**Hand-over after the visit to a steel and aluminium stockholder**

They store bars, tubes and profiles in bundles 3 to 6 m long and up to 1,100 mm deep, and can't find drivers for the night shift. They need a driverless forklift that takes long goods in and out of the racks at its side, carries them lengthwise and drives itself. We expect to sell 20 a year.

**What it must do**
- Lift 5 t with the load centre at 600 mm. The top storage level is 6.2 m.
- Work in aisles 2,500 mm wide. The cross aisles are 6.5 m wide, so a 6 m bundle can't be turned; it has to leave the aisle and carry on sideways.
- Pass a gate between the halls: floor kerbs 2,310 mm apart and 140 mm high, which it may brush against. Clear height there and under the mezzanine is 4.0 m. Under the mezzanine it must still stack to 1.5 m.
- Drive at 2.2 m/s and brake from that, laden, within 2.5 m.
- Make ten moves an hour for four hours between charges.

**What it must fit**
- Charging bays 3.8 m long, with sprung 80 V wall collectors, 780 mm above the floor at their middle.
- A floor that takes 15 t for truck and load together, and is uneven by up to 5 mm between wheels. No wires may be cut into it.
- Indoors, 5 to 40 °C, metal dust, people on foot nearby.
- ISO 3691-4 for driverless trucks and ISO 22915 for stability.

**Money:** works cost of at most 140,000 euros.

**Our side:** an ordinary special-truck builder with a machine shop, welding and paint. Within reach are foundries, forges, plastics moulders, gear cutters, sheet metal shops, steel stockists, board assemblers and the usual catalogues for hydraulics and drives.

---

**What the aisle and the load ask**

1. **The load stays lengthwise.** A front-loading truck carries a 6 m bundle across its travel and would need an aisle over 6 m wide. So the forks work sideways, and the bundle rides on two decks 460 high. The well between the decks is 2,320 wide, so a 3 m bundle still rests 340 on each. With the mast drawn in, the decks hold a load up to 1,210 deep.

2. **The mast travels, not the forks.** Telescopic forks are the alternative. Run out by 1,270, each would carry 24.5 kN × 1.87 m = 46 kN m, which needs about 80 mm of solid steel at 290 MPa. If the whole mast moves out, a fork sees 24.5 × 0.6 = 14.7 kN m. A 150 × 45 blade would take that at 290 MPa. But ISO 2330 tests a fork at three times its load, there 870 MPa, and 42CrMo4 this thick yields at about 650. So the forks are 55 thick, for 3 × 290 × (45/55)² = 582 MPa, and are bought forged. At their lowest, 15 are left under them. The reach of 1,270 puts the shanks just outside the truck's side. The truck crabs across the last 100 to the rack.

**Keeping 5 t from tipping the truck**

3. **Weight goes opposite the forks.** Reached out, the load centre lies 877 outside the load wheels' steering axes: 5 t × 0.877 = 4.4 t m. The 1.33 t battery sits 1.78 m behind those axes and gives 2.4 t m. Three steel billets under it, 1,245 kg together, give 2.2 t m. A lithium battery would be lighter, so it would need more billets, and it costs more. The cost aim settles it: lead cells, 80 V and 500 Ah.

4. **The frame twists with the floor.** Sprung wheels would lean under a raised load. Backbone and decks are therefore open underneath. I estimate 1.1 kN of wheel load per mm of unevenness, so 5 mm shifts about 5.5 kN, against an average of 20 kN per station on the empty truck.

**Going sideways without turning**

5. **All four wheel stations steer.** Castors would swing at each change of direction and push the truck off line beside the rack. Each station turns on the same slewing ring, driven by a 1.5 kW servo through 64 × 76/24 = 203:1. A drive wheel under a quarter of the laden truck, turned on the spot, asks about 0.7 × 33 kN × 0.035 m = 0.8 kN m. The drive gives 0.8 rated and 1.6 peak, which covers an uneven share. The load stations have twin wheels, which roll round their axis instead of scrubbing.

6. **Two wheels drive.** At 2% rolling drag, 13.4 t asks 2.6 kN; two wheels at 570 N m give 7.6 kN. Their spring brakes hold 2 × 80 × 21 / 0.15 = 22.4 kN.

**6.2 m of lift under a 4.0 m gate**

7. **Three mast stages.** Two stages of this length would lift to 4.87 m. For 6.2 m each would grow by 665, and the closed mast would stand 4.27 m high. Three stages close to 3.60 m and could lift the forks to 7.07 m. But the higher the load, the gentler the slope that tips the truck. So the main rams have 1,900 of stroke instead of 2,200, and the forks stop at 7.07 − 2 × 0.3 = 6.47 m. The rails are bought I profiles, 136 × 90, in S450J2. Braces 25 thick stiffen the outer pair, and flat bars the other two.

8. **Free lift comes first.** A central ram raises the carriage before any stage moves, so the truck can stack under the mezzanine. It lifts 2 × 5,660 kg = 111 kN and is rated at 135. The two main rams lift 2 × 6,150 + 534 kg = 126 kN and are rated at 146. Leaf chains of 190 kN carry about 30 kN each.

9. **The forks tilt and spread.** The load asks 49 kN × 0.789 m / 0.425 m = 91 kN of the tilt plungers, which give 118. The forks slide between 1,000 and 1,800 centres. Laden, at a friction of 0.15, each asks up to about 19 kN; its cylinder gives 28.

**Running a wide trolley in and out**

10. **Rollers on hard tracks.** The rollers are 575 apart. The load puts 49 × 752/575 = 64 kN on the rear pair, so the front pair carries 49 + 64 kN and most of the mast's 26: up to 70 each with the load centred. Strips of 450 HB wear steel are to take this; their contact pressure isn't worked out yet. The lower ones are screwed on and shimmed after welding.

11. **Two racks, one shaft.** The trolley is 2,120 wide, and a single cylinder would let an off-centre load skew it. A 3 kW gear motor turns one pinion at each side and gives 17 kN. A drag of 2% on about 200 kN of roller load and a 4% slope under 75 kN ask 7.

**Seeing people, racks and kerbs**

12. A lidar on a post steers by the surroundings. Five safety scanners look out between 145 and 185 above the floor, over the kerbs. Sprung contact bars guard the back and the tips of both decks. Polyurethane corner rollers, 2,288 across, meet the kerbs first. Stop buttons and scanners drop the main contactor, the drives' torque and the valve supply.

**Feeding parts that move**

13. Two energy chains lie in the well: one with motor and signal leads, one with two hoses bent to R55. Two more stand behind the mast and two beside it. Hose pulleys at the mast head lead oil to the inner stage.

**How it is made, 20 a year**

- Chassis, trolley, ties and carriage: S355 plate, laser or plasma cut, and welded. Castings would need patterns for a few dozen pieces. Pin seats are bored after welding, so that distortion doesn't misalign them.
- Counterweights, fork bars and trolley beam: sawn from stock.
- Axles, half shafts and sheave pins: 42CrMo4, turned. Pinions are hobbed as well.
- Hoods and lid: 2 mm DC01, laser cut and bent. Skirts: 4 mm S235.
- Bought: wheel drives, servos, slewing rings, rams, pump unit, rails, forks, rollers, chains, battery and electronics.

**Assembly and service**

1. Weld the chassis, with the billets screwed in before the battery floor closes over them. Paint it, and fit the electrics and the pump in the cabinets.
2. Bolt in the wheel stations from below.
3. Slide the mast stages together; add rams, carriage, chains and forks.
4. Shim the tracks, roll the mast in, then fit the racks and the front end stops.
5. Fit scanners, corner rollers and skirts; lower in the battery; fit lid, lidar and hoods.
6. Bleed the oil, zero the steering, and test overload, brakes and safety fields.

With the mast 300 out, the lid swings clear and the battery lifts straight out.

**Check against the brief**

- 5 t at 600: drives and rams suffice; the forks aren't shown to. With 582 × 627.5/600 = 609 MPa in the shank, against about 650, only 6% is left: the maker must confirm the yield, and they are still to be tested to ISO 2330. Trolley sides are estimated at 180 MPa with local peaks to 250; to be tested.
- Goods 3 to 6 m long, 1,100 deep: met.
- Aisle 2,500: met, 2,291 over the bar screws.
- Sideways travel: met, all stations turn by 90°, and a 6 m bundle leaves 250 at each end.
- Kerbs 2,310 apart: met, 11 to spare at each roller.
- 4.0 m clear: met, 3.60 closed. Stacking to 1.5 m there: met; the carriage's chain guides then reach 3.27 m.
- 6.2 m level: met, 6.47.
- 2.2 m/s: met, 2.49. Braking: 13.4 t slows at 1.7 m/s², so 1.8 m from full speed, once the brakes bite. That leaves under 0.3 s for their response, or about 0.5 s from 2.2 m/s, which the makers must confirm; to be tested.
- Four hours: 20 lifts at 0.15 kWh, plus about 4 kWh for driving and controls, make 7 kWh an hour. 80% of 40 kWh lasts 4.6 h; to be tested. Worn to 80%, the battery lasts only 3.7 h, so it must be renewed sooner.
- Ten moves an hour: lifts and reaches take up to 2 × 2 × (32 + 8.5) = 162 s a move, so 198 s are left to drive; the routes are still to be timed.
- Charging bay: met, 3,452 long, with contacts at 780.
- 15 t: met. The truck is budgeted at 7.5 t, but the pieces add up to about 8.4, so 13.4 laden.
- 5 mm floor: not shown. With 5 t out at full height, a drive wheel keeps 2.2 t m / 1.76 m / 2 = 0.63 t, or 6 kN, and may lose 5.5. The frame's stiffness must be worked out first.
- No floor wires: met.
- 5 to 40 °C and metal dust: to be tested, once the vents have dust filters; the model has none.
- ISO 3691-4: to be tested. Only 105 is left each side in the aisle, not the 0.5 m asked beside people on foot, so the buyer must be asked to keep them out.
- ISO 22915: to be tested, and the weakest point. At full height I estimate that the load sways out 160. It then pulls with 5 t × (0.877 + 0.16) m = 5.2 t m, and the truck holds against it with about 7.4, which leaves 2.2. Weight times height is 5 t × (6.47 + 0.6) m = 35 t m for the load and about 13 for the truck. So the truck tips on a slope of 2.2/48 = 4.6%, where the stacking test asks 3.5 to 4. At 215 of sway it would be 4%, so the sway must be calculated before release, and the rails stiffened if it is more. With 2,200 of ram stroke it would be 2.2/52 = 4.2%.
- Cost: not costed, so 140,000 euros isn't shown; quotes are needed. Lead cells, cut plate, stock sections, four equal steering drives and catalogue units serve it.

One more trade-off: the decks have no hatches, so wheel units are serviced over a pit or on stands.

design.py (build123d, millimetres) builds the pieces and their assembly, and ends with product, the parts list, where each made piece names the folder of its shop programs. Its other words: bodies: what moves as one, the first standing still; joins: how the copies of a body hold; joints: a tree, each at 0 in the pose drawn; stops: copies that meet at the end of a range; loops: pins that close a linkage; couples: gears, screws, belts and cables; followers: pushed along until they touch; rolls: how it runs on the floor; cables: drawn only; order: each copy with the way it comes from, and how far; show: about six seconds of the product at work; along: threaded on before the wire is fixed; carries: the load of its use; yearly: how many are made in a year; spec: the ratings, loads, sizes and flows of such a product; drives: what moves each axis; tools: tool points with their payload. Part 1 of 7:

FILE: design.py
"""Autonomous side-loading forklift, 5 t: four steered stations, a reach trolley and a three-stage mast. Forks point to -x; it drives along y."""
import math

from build123d import *


# Sizes across y are distances from the middle; the near and the far end mirror each other.
# ---- chassis
HALF_W, HALF_L, DECK_W, CORNER = 1100, 1650, 490, 30
WELL = HALF_L - DECK_W
WALL_T, SIDE_T, SKIRT_T, DECK_T, WEAR_T = 20, 15, 4, 20, 5
END_Y, END_HALF = 1600, 1090  # inner face and half length of an end wall
SKIN_X = HALF_W - SKIRT_T
FRAME_X = SKIN_X - SIDE_T
TOE_Z, BELLY_Z, SKIRT_Z, FRAME_Z, TOE_X = 60, 105, 197, 435, 620
DECK_Z = FRAME_Z + DECK_T + WEAR_T
DECK_SLOT, DECK_SEAM = (-550, -270), (142, 145)  # lashing slot under the wear sheet, and the gap between that sheet and the cabinet's floor
SPINE_X, SPINE_T, SPINE_TOP = 700, 12, 1195  # front wall of the backbone
SPINE_RIM, SPINE_OPEN = 60, 1000  # width of the rims and half length of the opening in the backbone's underside
WEIGHT_H, WEIGHT_Z = 250, BELLY_Z + SIDE_T
SIDE_WEIGHT, MIDDLE_WEIGHT, SIDE_WEIGHT_Y = (340, 670), (280, 640), 665  # across and along the truck
WEIGHT_SCREW_Y, WEIGHT_SCREW_Z, WEIGHT_THREAD = 215, 300, 36  # about each billet's middle
DUCT = (905, 1070, 1038, 1092)  # way from each cabinet into the backbone
DECK_WAY = (200, 420, 1200, 1290)  # way from each cabinet into its deck box
TROUGH_WAY = (-330, -235, 146, 184)  # way from the deck box to the reach chain
SKIRT_SCREWS, BACK_SCREWS = [(1240, 380), (1560, 380)], [(y, 380) for y in (-1080, -400, 400, 1080)]
BAR_Z, BAR_T, BAR_H, BAR_END, PLUNGER_L = 235, 12, 30, 1620, 34
TIP_PLUNGERS, BACK_PLUNGERS, BACK_BAR_GAP = (1240, 1560), (-1560, -1240, -200, 200, 1240, 1560), 80
LIMIT_X, LIMIT_PITCH = -1045, 50
HOME_Y, HOME_WAY = 290, (130, 385)  # the switches that see the mast drawn in, and the holes for their leads
TIE_RAIL_AT, TIE_RAIL_SCREWS = (-160, 244), [(-54, 0), (0, 0), (54, 0)]  # screws in the well wall; they hold a rail for the leads behind it
CHARGE_AT, CHARGE_SCREWS = (-1200, 780), [(y, z) for y in (-65, 65) for z in (-50, 50)]  # (y, z) of the charging plate on the back panel
CHARGE_BOX, CHARGE_POLES = (45, 55, 44), [(-22, 38), (22, 38)]  # half sizes and depth of its contactor's case, and its terminals
SCANNER_Z, SCANNER_D, SCANNER_NICHE, SCANNER_SCREWS = (120, 300), 105, 65, [(-58, 240), (58, 240)]
BEAM_SLIT = (300, 145, 185)  # half width, bottom and top of the slit for a scanner's beam
BACK_SCANNER_X, BACK_SLIT = 1025, 600  # the back scanner's window stands in the wall and sees along it to both corners
TIP_SCANNER, TIP_NICHE, TIP_NICHE_Z, TIP_SLIT_Y, TIP_SHELF_T = 80, 84, (100, 199), 1420, 8  # a small scanner in the inner corner of each deck's tip
TIP_SCANNER_SCREWS = [(-12, 28), (28, -8)]
# ---- corner rollers
GUIDE_ROLLER, GUIDE_D, GUIDE_H, GUIDE_PIN = (1094, 1673), 100, 58, 25
BRACKET_Z, BRACKET_T, BRACKET_X = (78, 160), 10, (692, 1050)
BRACKET_MID = sum(BRACKET_Z) / 2
BRACKET_BOLTS, JACK_X, JACK_Y, JACK_L, KEEPER_R = (759, 818, 936, 995), 652, 1636, 80, 21
NOSE_X, NOSE_Y = (1031, 1066), 1718
# ---- cabinets and covers
CABINET_X, CABINET_Y, CABINET_T, TOP_Z, TOP_T = 158, 1020, 5, 1220, 6
HOOD_X, HOOD_Y, HOOD_T, HOOD_HALF, HOOD_DEEP, HOOD_CHAMFER = 628, 1292, 2, 470, 354, 50
SLOPE_Z, SLOPE_RUN = 1020, 118
SLOPE_RISE = TOP_Z - HOOD_T - SLOPE_Z
SLOPE_L = math.hypot(SLOPE_RUN, SLOPE_RISE)
DOME_U, SCREEN_U, KEY_U, SOCKET_U, CONSOLE_V = -271, -48, 148, 294, 118  # places on the console
SCREEN_STUDS = [(u, v) for u in (-82, 82) for v in (-49, 49)]
SCREEN_GLASS, SCREEN_CUTOUT, SCREEN_BEZEL = (70, 39), (75, 44), (89, 56)  # half sizes
SOCKET_STUDS, GRIP_STUDS = [(0, -30), (0, 30)], [(-46, 0), (46, 0)]
LATCH_U, LATCH_Z, GRIP_Z, HINGE_U, HINGE_STUD, HINGE_RISE = 277, 515, 532, 232, 16, 6
HOOD_STOP = (420, -185)  # stop button on the hood, toward the forks
HOOD_OPEN, LID_OPEN, LID_REACH = 75, 105, 300  # the lid swings clear of the battery once the mast is this far out
LID_X, LID_HALF, LID_LIP, LID_HINGE_Y, LID_STOP, WING = 690, 1018, 1185, 625, (1032, 780), (590, 597)
LID_CORNER, FINGER_NOTCH = 40, (70, 30)
HOOD_STRUT = ((1330, 490), (1355, 960))  # (y, z) of its fixed and its moving stud
LID_STRUT = ((1040, 940), (810, 1190))  # (x, z) likewise; it lies beside the battery, on the far cabinet's wall
STUD_COLLAR, EYE_T, STRUT_X, STRUT_FOOT, STRUT_FOOT_SCREWS = 11, 10, 173, (50, 45, 12), (-15, 15)
LID_RIB_Y = CABINET_Y - 2 * (STUD_COLLAR + 0.2) - EYE_T
LID_TUBE, LID_TUBE_X = (50, 30, 2), 720
PANEL_SCREWS = [(1150, 910), (1150, 1130)]
FAN_AT, FAN_SCREWS = (1170, 1060), [(-52.5, -52.5), (52.5, 52.5)]
FAN_D, BAY_FAN_AT, FAN_WAY = 114, (850, 1115), (680, 1150)  # two fans on the spine wall blow across the cells; the hole for each one's lead
BAY_VENTS = [(y, z) for y in (130, 330, 530) for z in (520, 1125)]
POST_AT, POST, POST_TOP, FOOT_T = (278, -1130), 80, 2832, 10
FOOT_SCREWS = [(x, y) for x in (-58, 58) for y in (-125, 45)]
KEEPER_SCREWS = [(s * KEEPER_R, 0) for s in (-1, 1)]
MOUNT_SCREWS, MOUNT_H, CAP_T = [(x, y) for x in (-40, 40) for y in (-68, 68)], 32, 8
# ---- wheel stations
STATION_X, STATION_Y, STATION_Z, STATION_T, SEAT_DEEP = 880, 1390, 385, 25, 2
PLATE_UNDER, STATION_CLAMPS = STATION_Z - SEAT_DEEP, [(x, y) for x in (-170, 370) for y in (-180, 180)]
MODULE, RING_TEETH, STEER_TEETH, REACH_TEETH, BACKLASH = 5, 76, 24, 18, 0.2
STEER_X = MODULE * (RING_TEETH + STEER_TEETH) / 2
RING_Z, RING_H, RING_BORE, RACE_D, INNER_PCD, OUTER_PCD, RING_BOLTS = 330, 47, 220, 300, 256, 344, 8
TABLE_D, TABLE_T, LEG_T, WHEEL_D, RIM_D = 368, 20, 40, 300, 250
TABLE_Z, AXLE_Z = RING_Z - TABLE_T, WHEEL_D / 2
LOAD_WHEEL_X, LOAD_WHEEL_W, DRIVE_WHEEL_W, HUB_PCD, HUB_FACE = 25, 90, 140, 120, 35
TAPER_T, CONE_W, TAPER_IN, TAPER_OUT = 21.75, 20, 35, 90  # 30210: its width and its inner ring's, and the backs of the two inner rings
HAT_Z, HAT_T, HAT_X, PINION_Z, PINION_W = 312, 8, (190, 320), 333, 40
HAT_SCREWS = [(x, y) for x in (215, 295) for y in (-136, 136)]
DOWEL, HAT_DOWELS, TABLE_DOWELS = (8, 24), [(255, -136), (255, 136)], [(0, -OUTER_PCD / 2), (0, OUTER_PCD / 2)]
SERVO_SCREWS = [(x, y) for x in (-40, 40) for y in (-40, 40)]
MOTOR_Z, BRAKE_D, BRAKE_H, BRAKE_PCD = (400, 700), 165, 66, 145
# ---- reach
REACH, CHANNEL_H, CHANNEL_W, CHANNEL_T = 1270, 180, 60, 20
CHANNEL_Z = FRAME_Z - CHANNEL_H / 2
STRIP_T, TOP_STRIP_T, STRIP_END, STRIP_SCREWS, SHIM_T = 15, 12, 990, (-1082, -1058, 960), 4  # hard track strips on both flanges, and a shim under the lower one
STRIP_W, TOP_STRIP_W, STRIP_Y = CHANNEL_W - CHANNEL_T - 0.6, 36, WELL - (CHANNEL_W + CHANNEL_T) / 2
SHIM_Z, TOP_STRIP_Z = FRAME_Z - CHANNEL_H + CHANNEL_T, FRAME_Z - CHANNEL_T - TOP_STRIP_T
ROLLER_Z = (SHIM_Z + SHIM_T + STRIP_T + TOP_STRIP_Z) / 2
RACK_Y, RACK_W, RACK_H, RACK_END, RACK_GAPS = WELL - CHANNEL_W, 30, 55, 660, (-106, 3)
RACK_SCREWS = [(x, SHIM_Z - CHANNEL_T / 2) for x in (*range(-1030, 131, 145), 340, 560)]  # in 10 holes, to set the mesh
RACK_THREAD = 22
SHAFT_X, SHAFT_Z, SHAFT_Y = 590, 350, (104, 1099)
PITCH_Z = SHAFT_Z - MODULE * REACH_TEETH / 2
REACH_ROLLERS, REACH_ROLLER_D, STOP_BAR, STOP_SCREWS = (265, 840), 107.7, 35, (CHANNEL_Z - 20, CHANNEL_Z + 20)
STOPS_X = (REACH_ROLLERS[0] - REACH - REACH_ROLLER_D / 2 - STOP_BAR / 2, REACH_ROLLERS[1] + REACH_ROLLER_D / 2 + STOP_BAR / 2)
TROLLEY_Y, TROLLEY_T, TROLLEY_TOP, BEAM_W, BEAM_Z, BEAM_T = 1010, 50, 412, 200, (95, 245), 16
BRACE_Y, BRACE_T, BRACE_DEEP, BRACE_TAPER = 375, 25, 92, (1000, 2400)  # each brace runs up the back of an outer rail, and tapers below and above these heights
CLAMP_HOLES = [(x, z) for x in (450, 720) for z in (315, 385)]  # hold a side on the mill
GEARBOX_SCREWS = [(x, y) for x in (-90, 0) for y in (-182, 182)]
KEY_L, KEY_Y, STUB_REACH = 36, (132, 1080), 43
FLAG, FLAG_GAP, SWITCH_HALF = (40, 98, 8), 4, 12  # what a limit switch senses
SHELF_X, SHELF_Y, SHELF_T, SHELF_STOP_X, BOX_Z = (560, 684), 515.5, 4, 634, 700
SIDE_WAY_X, SIDE_WAY_D, SHELF_WAY, SHELF_SLOT = 385, 64, (655, 480), (570, 632, 915, 965)  # ways for cables and hoses
BOX_SCREWS, BOX_SOCKETS, WALL_BOX = [(0, -70), (0, 70)], [(u, w) for w in (16, 44) for u in (-30, 0, 30)], (310, 880)
GAUGE_AT, GAUGE_T, GAUGE_SCREWS, GAUGE_WIRE = (335, -588), 8, [(-62, -35), (62, 35)], (-40, 130)  # the draw-wire encoder
SCANNER_LEAD = 262
# ---- mast: inner, middle and outer stage
RAIL_L, RAIL_DEEP, FLANGE_W, FLANGE_T, WEB_T, RAIL_ROOT, TIE_T = 3370, 136, 90, 20, 15, 4, 20
STEP_X, STEP_Y, STEP_Z = 26, 55, 80  # flanges and ties pass those of the next stage with 6 to spare
INNER, MIDDLE, OUTER = [(320 + k * STEP_X, 320 + k * STEP_Y, 230 - k * STEP_Z) for k in range(3)]  # middle of the web, and foot
INNER_BACK, MIDDLE_BACK, OUTER_BACK = [stage[0] + RAIL_DEEP / 2 for stage in (INNER, MIDDLE, OUTER)]
ROLLER_D, ROLLER_END, STUB_ROOT, STUB_COLLAR, NOTCH_L = 95.6, 55, 32, 5.5, 115
STAGE_LIFT, FREE_LIFT, RAISED = 1900, 2600, 660
OUTER_TIES, MIDDLE_TIES, INNER_TIES, TIE_H = (950, 3000), (150, 1760), (230, 400), 150
CHAIN_TIE_Z, CROWN_H, STIFFENER_W = (720, 970), 70, 50  # flat bars from tie to tie deepen the middle and the inner rails
CROWN_Z = INNER[2] + RAIL_L - CROWN_H
STOP_BLOCK, STOP_BLOCK_SCREWS, OVERTRAVEL = (25, 185, 267), (205, 247), 10  # depth and both ends of each carriage stop on the crown tie
ANCHOR_TIE_Z, ANCHOR_TIE_T = 2050, 40
HEAD_Z = MIDDLE[2] + RAIL_L
YOKE_H, YOKE_BAR, YOKE_HALF, YOKE_WING, YOKE_RISE = 150, (66, 50), 485, 70, 30  # the plate's wings run out to the ends of the bar
YOKE_X = MIDDLE_BACK + 2 * TIE_T
YOKE_SCREWS = [(y, HEAD_Z - 95) for y in (-315, -255, -40, 40, 255, 315)]
RAM_X, RAM_Y, RAM_D, RAM_PAD, CLAMP_Z = 487, 450, 85, 20, 3200
COLLAR_TURN, COLLAR_GAP, COLLAR_EAR, COLLAR_SCREW_R = 45, 2, (10, 64), 57  # the clamp is split on a slant, so that it clears the rail and the strap
PORT_D, PORT_DEEP, RAM_PORT_Z, RAM_PORT_R = 22, 12.5, 700, 47.5  # ports to ISO 6149, M22 x 1.5
UNION, UNION_HOLE = (45, 14, 12), 32  # a union's neck, hexagon and cone; the neck passes a hole in the brace or rib
RAM_FOOT = BEAM_Z[1] + RAM_PAD
RAM_L = HEAD_Z - YOKE_BAR[1] - RAM_FOOT
SHEAVE_X, SHEAVE_Z, SHEAVE_R, CHAIN_Y, SHEAVE_W, CHEEK_T, PULLEY_W, PIN_D, CHAIN_D = 452, 3260, 88, 141, 54, 15, 44, 40, 18  # grooves 48 wide for ISO 4347 leaf chain LH1266
CHEEKS_Y = (CHAIN_Y - SHEAVE_W / 2 - 1 - CHEEK_T, CHAIN_Y + SHEAVE_W / 2 + 1)
PULLEY_Y = CHEEKS_Y[1] + CHEEK_T + 0.5
FREE_X, FREE_FOOT, FREE_SHEAVE_Z, FREE_R, FREE_Y = 331, 310, 2180, 57, 83
RIB_TOP, FREE_BASE, FREE_PORT, FREE_PORT_Y = 830, 60, (355, 340), 40
LUG, LUG_HOLE, ANCHOR_ARM = (45, 50, 40), 24, (95, 50, 80)
ANCHOR_Z = (2085, 510, CHAIN_TIE_Z[1] - LUG[2], 975)  # undersides of the lugs: outer stage, inner stage twice, carriage
ANCHOR_D, ANCHOR_NUT, TAKE_UP, ANCHOR_HEAD = 20, 18, 30, 50  # each end of a chain can be drawn in by its nuts
ANCHOR_RISE, ANCHOR_TAIL = ANCHOR_NUT + TAKE_UP, 2 * ANCHOR_NUT + 6
# ---- energy chains: section, and for each the bend's centre, radius, lane and the ends of its two runs
TRACK_H, TRACK_W, TRACK_PITCH, GUIDE_T = 42, 56, 50, 3
REACH_TRACK_H = 28
GUIDE_PLAY = 0.3
GUIDE_GAP = TRACK_H / 2 + GUIDE_PLAY
CLEVIS_T, CLEVIS_L, CLEVIS_SCREWS = 5, 60, [(12, -15), (12, 15)]  # the bracket at each end of a chain: its wall, its length and its tapped holes
CLEVIS_HALF = TRACK_W / 2 + 0.2 + CLEVIS_T
GUIDE_HALF = CLEVIS_HALF + GUIDE_T
REAR_TRACK = dict(x=578, z=2232, r=82, y=SHELF_Y + GUIDE_HALF, front=1000, back=1430)
SIDE_TRACK = dict(x=335, z=2785, r=83, y=545, front=1780, back=1430)
REACH_TRACK = dict(x=610, z=164, r=55, y=WELL - GUIDE_HALF, upper=520, lower=-100)  # 22 of headroom under the channel
REACH_RUNS = [REACH_TRACK["z"] + s * REACH_TRACK["r"] for s in (-1, 1)]
REAR_GUIDE_Z, SIDE_GUIDE_Z, TROUGH_X, PHOTOCELL_Z = (950, 2140), (1300, 2500), (-760, 690), 1555
STRAP_T, STRAP_H, KEEPER_Z, KEEPER_PLAY, SENSOR_PAD_T = 6, 60, 1760, 8, 8
STRAP_KNEE = 460  # from here the inner strap and the feed lines slant between the outer rail and the side chain's moving run
STRAP_PAD, STRAP_SCREWS = (40, 10), [(24, 15), (24, 45)]  # a pad on the tip of a rail's front flange takes each strap
# ---- carriage and forks
FORK_X, FORK_T, FORK_W, FORK_TIP, FORK_Z, FORK_TOP, FORK_Y, HEEL_R = 113, 55, 150, -1005, 730, 1235, 900, 25
BLADE_STEP, BLADE_RAMP, BLADE_RELIEF, TIP_L, TIP_ANGLE, TIP_CORNER = -225, 30, 5, 100, 10, (65, 40)
SIGHT_X, SIGHT_D = -205, 18
FRAME_FRONT = FORK_X + FORK_T
CARRIER, CARRIER_X, CARRIER_Z, CARRIER_THREAD = (37, 8), 122, (775, 1195), 20  # a bar on each shank's outer side carries the flap's switches
FLAP_SWITCH, FLAP_SWITCH_SCREWS, FLAP_STROKE = (44, 24), (-15, 15), 24  # a load pushes the flap right back behind the shank's face, and bears on the shank
FORK_HOLES, FLAP_Y = [(CARRIER_X + CARRIER[0] / 2, z) for z in (865, 1105)], FORK_Y + FORK_W / 2 + CARRIER[1] + FLAP_SWITCH[1] / 2
FORK_BAR, FORK_BAR_Z, FRAME_HALF, LIP, LIP_H, FORK_RAIL_L = (50, 160), (720, 1025), 1000, 20, 25, 600
FRAME_BACK = FRAME_FRONT + FORK_BAR[0]
HOOK, HOOK_DROP = (50, 42), 17  # a hook's lip passes over the 6 fillet behind its rail
HOOK_PLAY, HOOK_LIFT, ROD_LUG_PLAY = 3, (5, 0), 6  # in each slot, over the lower and the upper rail, and under the upper bar: only the upper hook seats
SPREAD, SPREAD_Z, SPREAD_POST, SPREAD_STUD, WELD_BEVEL = 400, 975, 60, 24, 15
REST, REST_TOP, REST_HALF, REST_FOOT, REST_POSTS = 40, 1475, 660, 1265, (-380, -130, 130, 380)
FLAP_PINS, FLAP_W, FLAP_T = (800, 1170), 26, 1.5
CARRIAGE_X, CARRIAGE_Y, CARRIAGE_T, CROSS_T, CARRIAGE_ROLLERS = 245, 252.5, 20, 12, (945, 1605)
LOWER_CROSS_T, CARRIAGE_Z, CARRIAGE_BACK, CROSS_Z = 20, (742, 1660), 370, (ANCHOR_Z[3] + LUG[2], 1320)
LOWER_CROSS_BACK = CARRIAGE_X + LOWER_CROSS_T
TILT_AT, TILT, TILT_LUG_T, TILT_PLAY, PUSH_Y, PUSH_Z, PAD_T = (302, 1230), (-3, 5), 25, 1.5, 205, 805, 6
TILT_STOP, TILT_TAIL = 5.5, 240  # the tail of each tilt lug meets the lower cross plate at this angle, this far under the pin
PUSH_SCREWS = [(x, y) for x in (-33, 33) for y in (-42, 42)]
SELECTOR_SCREWS = [(-80, 1450), (80, 1450)]
NODE_Z, NODE_HALF, NODE_SOCKETS, NODE_SCREWS = 1590, 160, (-145, -125, -105, 0, 105, 125, 145), [(-60, 38), (60, 38)]  # the carriage's input box
# ---- inside the cabinets
BATTERY_X, BATTERY_Y, CELL, CELLS, TRAY_T = 904, -19, (83, 198, 600), (4, 10), 5
CHOCK, CHOCK_PLAY, CHOCK_PLACES = (18, 100, 20), 3, (750, 100)  # stops round the tray, along and across it; at the near end the deck plate's edge is the stop
BRIDGE_Y, BRIDGE_T, BRIDGE_EYE = 594, 12, (110, 680)  # two bridges across the tray carry its four lifting eyes
CONNECTOR_AT, CONNECTOR, CONNECTOR_SCREWS, LID_WAY = (900, 1170), (45, 22), [(-56, 0), (56, 0)], (726, 1160)  # the battery's socket and its half sizes; hole for the lid's lead
PLATE_X, PLATE_Z, PLATE_T = (200, 1060), (520, 1130), 8
PLATE_SCREWS = [(x, z) for x in (215, 675, 1045) for z in (535, 1115)]
GEAR = {  # width, height, depth, and places (x, z) on the electrical plate
    "Motor inverter": (150, 170, 80, [(305, 650), (470, 650), (635, 650), (800, 650)]),
    "Steering driver": (80, 110, 50, [(250, 860), (335, 860), (420, 860), (505, 860)]),
    "Converter": (120, 110, 60, [(615, 860)]),
    "Control fuse": (50, 110, 45, [(705, 860)]),
    "Main contactor": (90, 110, 70, [(785, 860)]),
    "Valve relay": (60, 110, 70, [(880, 860)]),
    "Main fuse": (50, 110, 45, [(960, 860)]),
    "Steering fuse": (50, 110, 45, [(1025, 860)]),
    "Safety controller": (130, 100, 90, [(305, 1040)]),
    "Vehicle computer": (160, 100, 60, [(480, 1040)]),
    "Network switch": (60, 100, 80, [(620, 1040)]),
    "Terminal block": (110, 100, 45, [(960, 1040)]),
}
BOARD_AT, BOARD, BOARD_T, STANDOFF_H = (780, 1040), (160, 100), 1.6, 10
PLUG_PITCH, BOARD_PLUGS = 24, dict(supply=(55, 40), can=(-55, -40), alarms=(-30, -40), valves=(25, -40), relay=(58, -40), lamps=(-35, 40), fans=(10, 40))
BOARD_HOLES = [(x, y) for x in (-75, 75) for y in (-45, 45)]
BED, BED_T = (195, 700, 1035, 1600), 10
TANK_AT, TANK, PUMP_AT, MANIFOLD_AT = (335, 1450), (260, 250, 680), (590, 1160), (590, 1480)
TANK_SCREWS = [(x, y) for x in (-100, 100) for y in (-138, 138)]
PUMP_SCREWS = [(x, y) for x in (-92, 92) for y in (-92, 92)]
MANIFOLD_SCREWS = [(-45, -75), (45, 75)]

SUB = Mode.SUBTRACT
UP, DOWN, LEFT, RIGHT, NEAR, FAR = (0, 0, 1), (0, 0, -1), (-1, 0, 0), (1, 0, 0), (0, -1, 0), (0, 1, 0)


# ---------------------------------------------------------------- features, used inside a BuildPart
def outline(points, plane=Plane.XY):
    """A sketch through points (x, y) or (x, y, corner radius)."""
    with BuildSketch(plane) as sketch:
        Polygon(*[p[:2] for p in points], align=None)
        for x, y, r in [p for p in points if len(p) > 2 and p[2]]:
            fillet(sketch.vertices().sort_by_distance((x, y, 0))[0], r)
    return sketch.sketch


def corners(x0, x1, y0, y1, r=0):
    return [(x0, y0, r), (x1, y0, r), (x1, y1, r), (x0, y1, r)]


def centred(x, y, r=0):
    return corners(-x, x, -y, y, r)


def mirrored(half):
    """An outline that is the same left and right, from its right half."""
    return half + [(-p[0], *p[1:]) for p in reversed(half)]


def polar(d, count, start=0):
    return [(d / 2 * math.cos(a), d / 2 * math.sin(a)) for a in (math.radians(start + 360 * k / count) for k in range(count))]


def pad(points, z0, z1, plane=Plane.XY, mode=Mode.ADD):
    extrude(outline(points, plane.offset(z0)), z1 - z0, dir=plane.z_dir, mode=mode)


def bosses(d, z0, z1, points=((0, 0),), plane=Plane.XY, mode=Mode.ADD):
    with Locations(*[plane.location * Pos(x, y, (z0 + z1) / 2) for x, y in points]):
        Cylinder(d / 2, z1 - z0, mode=mode)


def holes(d, z0, z1, points=((0, 0),), plane=Plane.XY):
    bosses(d, z0, z1, points, plane, SUB)


def turned(profile, plane=Plane.XY, mode=Mode.ADD):
    """Revolves (radius, height) points about the plane's normal."""
    revolve(plane.location * outline(profile, Plane.XZ), Axis(plane.origin, plane.z_dir), mode=mode)


def folded(line, t, r):
    """The section of a sheet, t thick, that is bent to inside radius r at each corner of its middle line."""
    ways = [(Vector(*b) - Vector(*a)).normalized() for a, b in zip(line, line[1:])]
    sides = {1: [], -1: []}
    for p, before, after in zip(line, ways[:1] + ways, ways + ways[-1:]):
        turn = before.cross(after).Z
        out = Vector(0, 0, 1).cross(before + after) * (t / 2 / (1 + before.dot(after)))
        for side, points in sides.items():
            points.append((p[0] + side * out.X, p[1] + side * out.Y, 0 if abs(turn) < 1e-6 else r if side * turn > 0 else r + t))
    return sides[1] + sides[-1][::-1]


def gear_outline(teeth):
    """Involute teeth of 20 degrees, the first on +x."""
    pitch, pressure = MODULE * teeth / 2, math.radians(20)
    base, root, tip = pitch * math.cos(pressure), pitch - 1.25 * MODULE, pitch + MODULE
    involute = lambda r: math.tan(math.acos(base / r)) - math.acos(base / r)
    half = lambda r: (math.pi * MODULE / 2 - BACKLASH) / (2 * pitch) + involute(pitch) - involute(max(r, base))
    spot = lambda r, a: (r * math.cos(a), r * math.sin(a))
    start, step = max(base, root), 2 * math.pi / teeth
    radii = [start + (tip - start) * k / 4 for k in range(5)]
    with BuildSketch() as sketch:
        with BuildLine():
            for a in (k * step for k in range(teeth)):
                for side in (-1, 1):
                    Spline(*[spot(r, a + side * half(r)) for r in radii])
                    if root < start:
                        Line(spot(root, a + side * half(root)), spot(start, a + side * half(start)))
                ThreePointArc(spot(tip, a - half(tip)), spot(tip, a), spot(tip, a + half(tip)))
                ThreePointArc(spot(root, a + half(root)), spot(root, a + step / 2), spot(root, a + step - half(root)))
        make_face()
        if root < base:
            fillet([v for v in sketch.vertices() if math.hypot(v.X, v.Y) < root + 0.01], MODULE / 2)
    return sketch.sketch


def plate(points, t, *drilled):
    """A flat piece: its outline, its thickness, and (diameter, places) for each size of hole."""
    with BuildPart() as part:
        pad(points, 0, t)
        for d, places in drilled:
            holes(d, 0, t, places)
    return part.part


def round_piece(profile):
    with BuildPart() as part:
        turned(profile)
    return part.part


def ring(bore, d, z0, z1):
    return round_piece(corners(bore / 2, d / 2, z0, z1))


def box_tube(w, h, wall, z0, z1):
    """Hollow section along z, with the rolled corners of stock tube."""
    pad(corners(-w / 2, w / 2, -h / 2, h / 2, 2 * wall), z0, z1)
    pad(corners(wall - w / 2, w / 2 - wall, wall - h / 2, h / 2 - wall, wall), z0, z1, mode=SUB)


# ---------------------------------------------------------------- chassis
def wall_outline(half, toe, wide=0):
    """A chassis wall: deep toes beside the wheels and, for a scanner, a niche with a slit of this half width for its beam."""
    edge = [(toe - 45, BELLY_Z), (toe, TOE_Z), (half, TOE_Z), (half, FRAME_Z)]
    low, high = BEAM_SLIT[1:]
    slit = [(SCANNER_NICHE, SCANNER_Z[1]), (SCANNER_NICHE, high), (wide, high, 10), (wide, low, 10), (SCANNER_NICHE, low), (SCANNER_NICHE, BELLY_Z)]
    return mirrored(slit + edge if wide else edge)


def make_end_wall():
    return plate(wall_outline(END_HALF, TOE_X, BEAM_SLIT[0]), WALL_T, (20, [(s * x, BRACKET_MID) for s in (-1, 1) for x in BRACKET_BOLTS]))


def make_well_wall():
    switch = [(LIMIT_X + s * LIMIT_PITCH / 2, BAR_Z) for s in (-1, 1)]
    with BuildPart() as part:
        pad(wall_outline(FRAME_X, TOE_X), 0, WALL_T)
        pad(corners(*TROUGH_WAY, 15), 0, WALL_T, mode=SUB)
        pad(corners(-FRAME_X, TIP_NICHE - SKIN_X, *TIP_NICHE_Z), 0, WALL_T, mode=SUB)
        holes(5, 0, WALL_T, switch)
        holes(5.5, 0, WALL_T, [(TIE_RAIL_AT[0] + u, TIE_RAIL_AT[1] + v) for u, v in TIE_RAIL_SCREWS])
        holes(20, 0, WALL_T, [(LIMIT_X + 75, BAR_Z)])  # the switch's lead
    return part.part


def make_tip_plate():
    (sill, head), (low, high), y = TIP_NICHE_Z, BEAM_SLIT[1:], WELL + TIP_NICHE
    niche = [(WELL, head), (y, head), (y, high), (TIP_SLIT_Y, high, 10), (TIP_SLIT_Y, low, 10), (y, low), (y, sill), (WELL, sill)]
    return plate(corners(WELL, END_Y, TOE_Z, FRAME_Z) + niche, SIDE_T, (8, SKIRT_SCREWS + [(y, BAR_Z) for y in TIP_PLUNGERS]))


def make_scanner_shelf():
    return plate(centred(TIP_SCANNER / 2, TIP_SCANNER / 2, 3), TIP_SHELF_T, (5.5, TIP_SCANNER_SCREWS))


def make_back_wall():
    tapped = [(s * y, z) for s in (-1, 1) for y, z in SKIRT_SCREWS] + BACK_SCREWS + [(y, BAR_Z) for y in BACK_PLUNGERS]
    return plate(wall_outline(END_Y, WELL - 60, BACK_SLIT), SIDE_T, (8, tapped))


WEIGHT_SCREWS = [(y + s * WEIGHT_SCREW_Y, WEIGHT_SCREW_Z) for y in (-SIDE_WEIGHT_Y, SIDE_WEIGHT_Y, 0) for s in (-1, 1)]
HOME_Z = BEAM_Z[1] - FLAG_GAP - SWITCH_HALF


def make_spine_wall():  # notched where the trolley's tails pass
    y, low, high = TROLLEY_Y - 10, FRAME_Z - CHANNEL_H - 10, TROLLEY_TOP + 13
    half = [(WELL, BELLY_Z), (WELL, low), (y, low, 15), (y, high, 10), (CABINET_Y, high), (CABINET_Y, SPINE_TOP)]
    switches = [(s * HOME_Y + u * LIMIT_PITCH / 2, HOME_Z) for s in (-1, 1) for u in (-1, 1)]
    fans = [(s * BAY_FAN_AT[0], BAY_FAN_AT[1]) for s in (-1, 1)]
    return plate(mirrored(half), SPINE_T, (17.5, WEIGHT_SCREWS), (5, switches), (20, [(s * HOME_WAY[0], HOME_WAY[1]) for s in (-1, 1)]),
                 (FAN_D, fans), (4.5, [(y + u, z + v) for y, z in fans for u, v in FAN_SCREWS]))


def make_spine_bottom():  # two rims, so that the backbone is an open section and twists with the floor
    front = SPINE_X + SPINE_T
    with BuildPart() as part:
        pad(corners(front, FRAME_X, -WELL, WELL), 0, SIDE_T)
        pad(corners(front + SPINE_RIM, FRAME_X - SPINE_RIM, -SPINE_OPEN, SPINE_OPEN, 60), 0, SIDE_T, mode=SUB)
        holes(24, 0, SIDE_T, [(STRIP_SCREWS[-1], s * STRIP_Y) for s in (-1, 1)])  # a key reaches the track strips' rear screws
    return part.part


def weight(across, along):
    """A billet along y, with its tapped face on x = 0."""
    with BuildPart() as part:
        pad(corners(0, across, -along / 2, along / 2), 0, WEIGHT_H)
        holes(16, 0, WEIGHT_THREAD, [(s * WEIGHT_SCREW_Y, WEIGHT_SCREW_Z - WEIGHT_Z) for s in (-1, 1)], Plane.YZ)
        holes(16, WEIGHT_H - WEIGHT_THREAD, WEIGHT_H, [(across / 2, 0)])
    return part.part


def make_side_weight():
    return weight(*SIDE_WEIGHT)


def make_middle_weight():  # leaves room for the back scanner
    return weight(*MIDDLE_WEIGHT)


def make_battery_chock():  # its face toward the tray lies on x = 0 and has a lead-in
    w, h, t = CHOCK
    return plate([(0, 0), (w, 0), (w, h), (w / 2, h), (0, h - 30)], t)


def make_battery_floor():
    with BuildPart() as part:
        pad(corners(SPINE_X + SPINE_T, FRAME_X, -RACK_Y, RACK_Y), 0, SIDE_T)
        for s in (-1, 1):
            pad(corners(DUCT[0], FRAME_X, s * DUCT[2], s * RACK_Y), 0, SIDE_T, mode=SUB)
    return part.part


def deck(t, front=-HALF_W, notch=()):
    """A deck from its tip, or from a seam further back, to the back of the truck."""
    tip = [(CORNER - HALF_W, HALF_L), (-HALF_W, HALF_L - CORNER)] if front == -HALF_W else [(front, HALF_L)]
    with BuildPart() as part:
        pad([(front, WELL), (CABINET_X - CABINET_T, WELL, 5), (CABINET_X - CABINET_T, CABINET_Y), (HALF_W, CABINET_Y), (HALF_W, HALF_L - CORNER), (HALF_W - CORNER, HALF_L), *notch, *tip], 0, t)
        holes(260, 0, t, [(STATION_X, STATION_Y)])  # the traction motor stands through it
        holes(6.6, 0, t, [(STRUT_X - STRUT_FOOT[2] / 2, HOOD_STRUT[0][0] + u) for u in STRUT_FOOT_SCREWS])
        for way in (DUCT, DECK_WAY):
            pad(corners(*way, 15), 0, t, mode=SUB)
    return part.part


def make_deck_plate():
    return deck(DECK_T, notch=[(DECK_SLOT[1], HALF_L), (DECK_SLOT[1], HALF_L - 25, 10), (DECK_SLOT[0], HALF_L - 25, 10), (DECK_SLOT[0], HALF_L)])


def make_wear_sheet():
    return plate([(-HALF_W, WELL), (DECK_SEAM[0], WELL), (DECK_SEAM[0], HALF_L), (CORNER - HALF_W, HALF_L), (-HALF_W, HALF_L - CORNER)], WEAR_T)


def make_cabinet_floor():
    return deck(WEAR_T, DECK_SEAM[1])


RING_PILOT = RACE_D - 0.12  # the slewing ring stands in this seat with 0.08 of play


def make_station_plate():
    half = (END_Y - WELL - WALL_T) / 2
    with BuildPart() as part:
        pad(corners(STATION_X - FRAME_X, 400, -half, half), 0, STATION_T)
        holes(RING_PILOT, 0, SEAT_DEEP)
        holes(RING_BORE + 4, 0, STATION_T)
        holes(44, 0, STATION_T, [(STEER_X, 0)])
        holes(12, 0, STATION_T, polar(INNER_PCD, RING_BOLTS, 22.5) + HAT_SCREWS)
        holes(DOWEL[0], 0, STATION_T, HAT_DOWELS)
        holes(6.6, 0, STATION_T, STATION_CLAMPS)
    return part.part


def channel_section(w, h, wall):
    return mirrored([(w / 2, 0), (w / 2, h), (w / 2 - wall, h), (w / 2 - wall, wall)])


def make_reach_channel():
    with BuildPart() as part:
        pad(channel_section(CHANNEL_H, CHANNEL_W, CHANNEL_T), -HALF_W, FRAME_X, Plane.YZ)
        holes(16, 0, CHANNEL_T, [(x, s * (z - CHANNEL_Z)) for x in STOPS_X for z in STOP_SCREWS[1:] for s in (-1, 1)])
        holes(8, CHANNEL_W - RACK_THREAD, CHANNEL_W, [(x, s * (z - CHANNEL_Z)) for x, z in RACK_SCREWS for s in (-1, 1)])  # in both flanges: one piece serves both ends
        holes(9, -CHANNEL_H / 2, CHANNEL_H / 2, [(x, WELL - STRIP_Y) for x in STRIP_SCREWS], Plane.XZ)
    return part.part


def make_track_strip():  # the front rollers run on it; it lies between web and rack, is screwed at both ends and can be renewed
    return plate(corners(-HALF_W, STRIP_END, -STRIP_W / 2, STRIP_W / 2), STRIP_T, (8, [(x, 0) for x in STRIP_SCREWS]))


def make_track_shim():  # picked from 1 to 6 thick once the chassis is welded, for 0.5 to 1.3 of play at the track's tightest place
    return plate(corners(-HALF_W, STRIP_END, -STRIP_W / 2, STRIP_W / 2), SHIM_T, (9, [(x, 0) for x in STRIP_SCREWS]))


def make_top_strip():  # the rear rollers press up on it; it is stitch welded to the upper flange
    return plate(corners(-HALF_W, STRIP_END, -TOP_STRIP_W / 2, TOP_STRIP_W / 2), TOP_STRIP_T)


def make_rack():
    """Along x, teeth toward +y, the pitch line on y = 0 and a gap at x = 0."""
    pitch, flank = math.pi * MODULE, math.tan(math.radians(20))
    gap = lambda y: pitch / 4 + BACKLASH / 2 + y * flank
    teeth = [(k * pitch + s * gap(y), y) for k in range(RACK_GAPS[0], RACK_GAPS[1] + 1) for s, y in ((-1, MODULE), (-1, -1.25 * MODULE), (1, -1.25 * MODULE), (1, MODULE))]
    x0, x1, foot = -SKIN_X - SHAFT_X, RACK_END - SHAFT_X, MODULE - RACK_H
    with BuildPart() as part:
        pad([(x1, MODULE), (x1, foot), (x0, foot), (x0, MODULE), *teeth], 0, RACK_W)
        holes(10, 0, RACK_W, [(x - SHAFT_X, z - PITCH_Z) for x, z in RACK_SCREWS])
    return part.part


def make_reach_stop():
    return plate(corners(-STOP_BAR / 2, STOP_BAR / 2, -48, 48), STOP_BAR, (17.5, [(0, s * (STOP_SCREWS[1] - CHANNEL_Z)) for s in (-1, 1)]))


def track_guide(depth, z0, z1, end, lip=False):
    """A channel along z for an energy chain: the inside of its back on x = 0, open toward +x. The chain's end bracket is screwed in at z = end, through either flange; a lip starts above it."""
    y, front = CLEVIS_HALF + GUIDE_T / 2, TRACK_H + 2 * GUIDE_PLAY + GUIDE_T / 2
    with BuildPart() as part:
        first = [(front, 25 - y), (front, -y)] if lip else [(depth, -y)]
        pad(folded(first + [(-GUIDE_T / 2, -y), (-GUIDE_T / 2, y), (depth, y)], GUIDE_T, GUIDE_T), z0, z1)
        if lip:
            pad(corners(depth, front + GUIDE_T, -GUIDE_HALF, 0), z0, end + CLEVIS_L, mode=SUB)
        holes(5.5, -GUIDE_HALF, GUIDE_HALF, [(x, end + z) for x, z in CLEVIS_SCREWS], Plane.XZ)
    return part.part


def make_chain_trough():
    return track_guide(24, *TROUGH_X, REACH_TRACK["lower"])


def make_scanner_bracket():
    """The scanner's back lies on y = 0 and it looks along +y; the lower leg guards its window."""
    t, (z0, z1) = 6, SCANNER_Z
    with BuildPart() as part:
        pad(folded([(SCANNER_D + 3, z0 + t / 2), (-t / 2, z0 + t / 2), (-t / 2, z1 - t / 2), (SCANNER_D + 3, z1 - t / 2)], t, 8), -SCANNER_NICHE + 0.3, SCANNER_NICHE - 0.3, Plane.YZ)
        holes(5, 0, t, SCANNER_SCREWS, Plane.XZ)
        holes(16, 0, t, [(0, SCANNER_LEAD)], Plane.XZ)  # its lead
    return part.part


def make_beam_shield():  # closes the slit behind a scanner
    wide, low, high = BEAM_SLIT
    return plate(corners(-wide - 20, wide + 20, low - 23, high + 10, 5), GUIDE_T)


SKIRT_NOTCH = mirrored([(100, SKIRT_Z), (38, SKIRT_Z + 31, 30)])


def make_skirt():
    x, y, c = HALF_W - SKIRT_T / 2, HALF_L - SKIRT_T / 2, CORNER - 1
    with BuildPart() as part:
        pad(folded([(-x, WELL + 1), (-x, y - c), (c - x, y), (x - c, y), (x, y - c), (x, WELL + 1)], SKIRT_T, SKIRT_T), SKIRT_Z, FRAME_Z)
        pad(SKIRT_NOTCH, -HALF_L, SKIRT_T - HALF_L, Plane.XZ, SUB)
        holes(9, -HALF_W, HALF_W, SKIRT_SCREWS, Plane.YZ)
        holes(28, -HALF_W, -SKIN_X, [(y, BAR_Z) for y in TIP_PLUNGERS], Plane.YZ)
        holes(28, SKIN_X, HALF_W, [(y, BAR_Z) for y in TIP_PLUNGERS], Plane.YZ)
    return part.part


def make_back_panel():
    top = TOP_Z - TOP_T
    half = [(CABINET_Y, FRAME_Z), (CABINET_Y, DECK_Z), (HOOD_Y - 2, DECK_Z), (HOOD_Y - 2, top), (LID_HALF + 1, top), (LID_HALF + 1, LID_LIP),
            (FINGER_NOTCH[0], LID_LIP, 5), (FINGER_NOTCH[0], LID_LIP - FINGER_NOTCH[1], 15)]
    with BuildPart() as part:
        pad(mirrored(half), 0, SKIRT_T)
        holes(4.5, 0, SKIRT_T, [(s * FAN_AT[0] + u, FAN_AT[1] + v) for s in (-1, 1) for u, v in FAN_SCREWS])
        (y, z), (w, h) = CHARGE_AT, CHARGE_BOX[:2]
        pad(corners(y - w - 1, y + w + 1, z - h - 1, z + h + 1, 4), 0, SKIRT_T, mode=SUB)
        holes(9, 0, SKIRT_T, [(y + u, z + v) for u, v in CHARGE_SCREWS])
        with BuildSketch():
            with Locations(*[(s * y, z) for s in (-1, 1) for y, z in (FAN_AT, (FAN_AT[0], 600), *BAY_VENTS)]):
                with GridLocations(0, 14, 1, 7):
                    SlotOverall(84, 7)
        extrude(amount=SKIRT_T, mode=SUB)
    return part.part


def make_back_skirt():  # notched round the scanner's bracket
    half = [(SCANNER_NICHE + 3, SCANNER_Z[1] + 3, 3), (SCANNER_NICHE + 3, SKIRT_Z), (WELL, SKIRT_Z), (WELL, FRAME_Z - 1)]
    return plate(mirrored(half), SKIRT_T, (9, BACK_SCREWS), (28, [(y, BAR_Z) for y in BACK_PLUNGERS[2:4]]))


def contact_bar(y0, y1, plungers):
    return plate(corners(y0, y1, BAR_Z - BAR_H / 2, BAR_Z + BAR_H / 2), BAR_T, (6.6, [(y, BAR_Z) for y in plungers]))


def make_tip_bar():
    return contact_bar(WELL + 20, BAR_END, TIP_PLUNGERS)


def make_back_bar():  # one each side of the back scanner
    return contact_bar(BACK_BAR_GAP, BAR_END, BACK_PLUNGERS[3:])


# ---------------------------------------------------------------- corner rollers
def make_bracket_base():
    with BuildPart() as part:
        pad(corners(*BRACKET_X, BRACKET_Z[0] + BRACKET_T, BRACKET_Z[1] - BRACKET_T), 0, WALL_T)
        with BuildSketch():  # slots, for the jack screw to set the roller
            with Locations(*[(x, BRACKET_MID) for x in BRACKET_BOLTS]):
                SlotOverall(32, 22)
        extrude(amount=WALL_T, mode=SUB)
    return part.part


def bracket_wing(tail, *drilled):
    (x, y), wall = GUIDE_ROLLER, END_Y + WALL_T
    points = [(tail, wall), (x + 36, wall, 35), (x + 36, y + 18, 30), (NOSE_X[1], NOSE_Y + 8), (NOSE_X[0], NOSE_Y + 8), (tail, wall + WALL_T + 8, 8)]
    return plate(points, BRACKET_T, (GUIDE_PIN, [GUIDE_ROLLER]), *drilled)


def make_bracket_top():
    return bracket_wing(865, (5, [(GUIDE_ROLLER[0] + x, GUIDE_ROLLER[1] + y) for x, y in KEEPER_SCREWS]))


def make_bracket_bottom():
    return bracket_wing(745)

def make_bracket_nose():
    return plate(corners(*NOSE_X, BRACKET_Z[0] + BRACKET_T, BRACKET_Z[1] - BRACKET_T), 8)


def make_jack_lug():
    return plate(corners(END_Y + WALL_T, JACK_Y + 20, BRACKET_MID - 22, BRACKET_MID + 22), SIDE_T, (16, [(JACK_Y, BRACKET_MID)]))


CORNER_PIN = [(0, -4), (27.5, -4), (28, -3.5), (28, 0), (12.48, 0), (12.48, 81), (11.5, 82), (0, 82)]


def make_corner_pin():
    with BuildPart() as part:
        turned(CORNER_PIN)
        holes(5.5, -4, 0, KEEPER_SCREWS)
    return part.part


# ---------------------------------------------------------------- cabinets, hoods, lid and post
def make_cabinet_wall():  # one piece serves both ends
    (x, z), (w, h) = CONNECTOR_AT, CONNECTOR
    with BuildPart() as part:
        pad(corners(CABINET_X, SKIN_X, DECK_Z, TOP_Z - TOP_T), 0, CABINET_T)
        holes(5, 0, CABINET_T, PLATE_SCREWS)
        holes(9, 0, CABINET_T, [(WALL_BOX[0] + u, WALL_BOX[1] + v) for u, v in BOX_SCREWS])
        pad(corners(x - w - 0.5, x + w + 0.5, z - h - 0.5, z + h + 0.5, 4), 0, CABINET_T, mode=SUB)
        holes(6, 0, CABINET_T, [(x + u, z + v) for u, v in CONNECTOR_SCREWS])
        holes(20, 0, CABINET_T, [LID_WAY, FAN_WAY])
        holes(5.5, 0, CABINET_T, LID_STRUT[:1])
    return part.part


def make_blanking_plate():  # shuts the far wall's spare openings against the battery's gas
    (x, z), (w, h) = CONNECTOR_AT, CONNECTOR
    return plate(corners(LID_WAY[0] - 18, x + w + 23, z - h - 8, z + h + 8, 6), CABINET_T, (6.6, [(x + u, z + v) for u, v in CONNECTOR_SCREWS]))


def make_side_panel():
    return plate(corners(CABINET_Y, HOOD_Y - 2, DECK_Z, TOP_Z - TOP_T), CABINET_T, (6.6, PANEL_SCREWS))


def cabinet_top(*drilled):
    front, edge = CABINET_X - CABINET_T, HOOD_Y - 2
    studs = [(HOOD_X + s * HINGE_U + u, edge + 1 - HINGE_STUD) for s in (-1, 1) for u in (-HINGE_STUD, HINGE_STUD)]
    studs += [(LID_X - HINGE_STUD, LID_HINGE_Y + v) for v in (-HINGE_STUD, HINGE_STUD)]
    points = [(front, edge), (front, CABINET_Y), (WING[0], CABINET_Y, 20), (*WING, 10), (LID_X - 1, WING[1]), (LID_X - 1, LID_HALF + 2, LID_CORNER + 1), (HALF_W, LID_HALF + 2), (HALF_W, edge)]
    return plate(points, TOP_T, (5.5, studs), *drilled)


def make_near_top():
    x, y = POST_AT[0], -POST_AT[1]
    return cabinet_top((9, [(x + u, y - v) for u, v in FOOT_SCREWS]), (30, [(x, y)]))


def make_far_top():
    return cabinet_top()


def make_wing_gusset():
    top = TOP_Z - TOP_T
    return plate([(SPINE_X, top - 120), (SPINE_X, SPINE_TOP), (LID_X - 4, top), (WING[0] + 5, top), (WING[0] + 5, top - 15)], TOP_T)


# A hood is built for the near end, about the middle of its hinge edge.
HOOD_FRONT = Plane.XZ.offset(HOOD_DEEP + HOOD_T)
SLOPE = Plane((0, -HOOD_DEEP, SLOPE_Z), (1, 0, 0), (0, -SLOPE_RISE, SLOPE_RUN))  # inner face of the console
CHAMFER = Plane((HOOD_HALF - HOOD_CHAMFER / 2, HOOD_CHAMFER / 2 - HOOD_DEEP, 0), (1, 1, 0), (1, -1, 0))  # inner face of the right corner


def hood_skin(side):
    """Front, console and top in one sheet, with the holes that both hoods have; side is where the stop button sits."""
    narrow, lean = HOOD_HALF - HOOD_CHAMFER, HOOD_T / 2 * math.tan(math.atan2(SLOPE_RUN, SLOPE_RISE) / 2)
    flare = HOOD_CHAMFER / SLOPE_L
    knee = (-HOOD_DEEP - HOOD_T / 2, SLOPE_Z + lean)
    brow = (knee[0] + (TOP_Z - HOOD_T / 2 - knee[1]) * SLOPE_RUN / SLOPE_RISE, TOP_Z - HOOD_T / 2)
    under_brow = (brow[0] - SLOPE_RUN / 40, brow[1] - SLOPE_RISE / 40)
    pad(folded([(knee[0], DECK_Z), knee, brow, (0, brow[1])], HOOD_T, HOOD_T), -narrow, narrow, Plane.YZ)
    pad(folded([under_brow, brow, (0, brow[1])], HOOD_T, HOOD_T), -HOOD_HALF, HOOD_HALF, Plane.YZ)
    pad(mirrored([(narrow, 5), (narrow + 5 * flare, 5), (HOOD_HALF - 3 * flare, SLOPE_L - 3)]), 0, HOOD_T, SLOPE)
    holes(22.3, -HOOD_T, 0, [(s * LATCH_U, LATCH_Z) for s in (-1, 1)], HOOD_FRONT)
    pad(corners(-39, 39, GRIP_Z - 21, GRIP_Z + 21, 3), -HOOD_T, 0, HOOD_FRONT, SUB)
    holes(5.5, -HOOD_T, 0, [(u, GRIP_Z + v) for u, v in GRIP_STUDS], HOOD_FRONT)
    holes(5.5, TOP_Z - HOOD_T, TOP_Z, [(s * HINGE_U + u, 1 - HINGE_STUD) for s in (-1, 1) for u in (-HINGE_STUD, HINGE_STUD)])
    holes(22.3, TOP_Z - HOOD_T, TOP_Z, [(side * HOOD_STOP[0], HOOD_STOP[1])])


def make_console_skin():
    w, h = SCREEN_CUTOUT
    with BuildPart() as part:
        hood_skin(-1)
        holes(22.3, 0, HOOD_T, [(u, CONSOLE_V) for u in (DOME_U, KEY_U, SOCKET_U)], SLOPE)
        pad(corners(SCREEN_U - w, SCREEN_U + w, CONSOLE_V - h, CONSOLE_V + h, 3), 0, HOOD_T, SLOPE, SUB)
        holes(5.5, 0, HOOD_T, [(SCREEN_U + u, CONSOLE_V + v) for u, v in SCREEN_STUDS] + [(SOCKET_U + u, CONSOLE_V + v) for u, v in SOCKET_STUDS], SLOPE)
    return part.part


def make_plain_skin():
    with BuildPart() as part:
        hood_skin(1)
    return part.part


def make_right_cheek():
    x, y, out = HOOD_HALF + HOOD_T / 2, HOOD_CHAMFER - HOOD_DEEP, HOOD_T / 2 / math.sqrt(2)
    tip = (HOOD_HALF - HOOD_CHAMFER + out, -HOOD_DEEP - out)
    with BuildPart() as part:
        pad(folded([(x, 0), (x, tip[1] + x - tip[0]), tip], HOOD_T, HOOD_T), DECK_Z, SLOPE_Z)
        pad([(0, SLOPE_Z), (0, TOP_Z - HOOD_T), (SLOPE_RUN - HOOD_DEEP, TOP_Z - HOOD_T), (y + 1.5, SLOPE_Z + 4), (y + 1.5, SLOPE_Z)], HOOD_HALF, HOOD_HALF + HOOD_T, Plane.YZ)
        pad([(0, DECK_Z), (0, DECK_Z + 3), (-280, DECK_Z)], HOOD_HALF, HOOD_HALF + HOOD_T, Plane.YZ, SUB)  # swings clear of the deck
        pad(corners(-16, 16, DECK_Z + 20, SLOPE_Z - 20, 4), 0, HOOD_T, CHAMFER, SUB)  # window of the light
    return part.part


def make_left_cheek():
    with BuildPart() as part:
        add(mirror(make_right_cheek(), Plane.YZ, mode=Mode.PRIVATE))
    return part.part


FACET_CORNERS = [Vector(HOOD_HALF - HOOD_CHAMFER, -HOOD_DEEP, SLOPE_Z), Vector(HOOD_HALF, HOOD_CHAMFER - HOOD_DEEP, SLOPE_Z), Vector(HOOD_HALF, SLOPE_RUN - HOOD_DEEP, TOP_Z - HOOD_T)]
FACET = Plane(FACET_CORNERS[0], FACET_CORNERS[1] - FACET_CORNERS[0], (FACET_CORNERS[1] - FACET_CORNERS[0]).cross(FACET_CORNERS[2] - FACET_CORNERS[0]))


def make_hood_facet():
    middle = sum(FACET_CORNERS, Vector()) / 3
    points = [FACET.to_local_coords(middle + (p - middle) * 0.996) for p in FACET_CORNERS]  # a root gap for the seams
    return plate([(p.X, p.Y, 1.3) for p in points], HOOD_T)


def make_light_cover():
    return plate(corners(-32, 32, DECK_Z + 2, SLOPE_Z, 2), 3)


def make_latch_keeper():
    return plate([(-30, 0), (30, 0), (30, 25), (15, 35), (-15, 35), (-30, 25)], TOP_T)


STRUT_STUD = [(0, 0), (7.5, 0), (8, 0.5), (8, STUD_COLLAR), (3.95, STUD_COLLAR), (3.95, 21.5), (3, 21.5), (3, 22.3), (3.95, 22.3), (3.95, 23.7), (3.6, 24), (0, 24)]


def make_strut_stud():
    return round_piece(STRUT_STUD)


WALL_STUD_THREAD = (5, 10)  # size and depth


def make_wall_stud():
    with BuildPart() as part:
        turned(STRUT_STUD)
        holes(WALL_STUD_THREAD[0], 0, WALL_STUD_THREAD[1])
    return part.part


def make_battery_lid():
    x, z = HALF_W - HOOD_T / 2, TOP_Z - HOOD_T / 2
    with BuildPart() as part:
        pad(folded([(LID_X + 1, z), (x, z), (x, LID_LIP)], HOOD_T, HOOD_T), -LID_HALF, LID_HALF, Plane.XZ)
        fillet(part.edges().filter_by(Axis.Z).group_by(Axis.X)[0], LID_CORNER)
        holes(22.3, TOP_Z - HOOD_T, TOP_Z, [(LID_STOP[0], s * LID_STOP[1]) for s in (-1, 1)])
        holes(5.5, TOP_Z - HOOD_T, TOP_Z, [(LID_X + HINGE_STUD, s * LID_HINGE_Y + v) for s in (-1, 1) for v in (-HINGE_STUD, HINGE_STUD)])
    return part.part


def make_lid_rib():
    (x, z), top = LID_STRUT[1], TOP_Z - HOOD_T
    foot = top - LID_TUBE[1] - 3
    return plate([(LID_TUBE_X - 3, top), (LID_TUBE_X - 3, foot, 5), (x - 35, foot), (x - 15, z - 16, 10), (x + 15, z - 16, 10), (x + 250, top - 12), (x + 250, top)], SKIRT_T)


LID_TUBE_HALF = LID_RIB_Y - SKIRT_T


def make_lid_tube():
    with BuildPart() as part:
        box_tube(*LID_TUBE, -LID_TUBE_HALF, LID_TUBE_HALF)
    return part.part
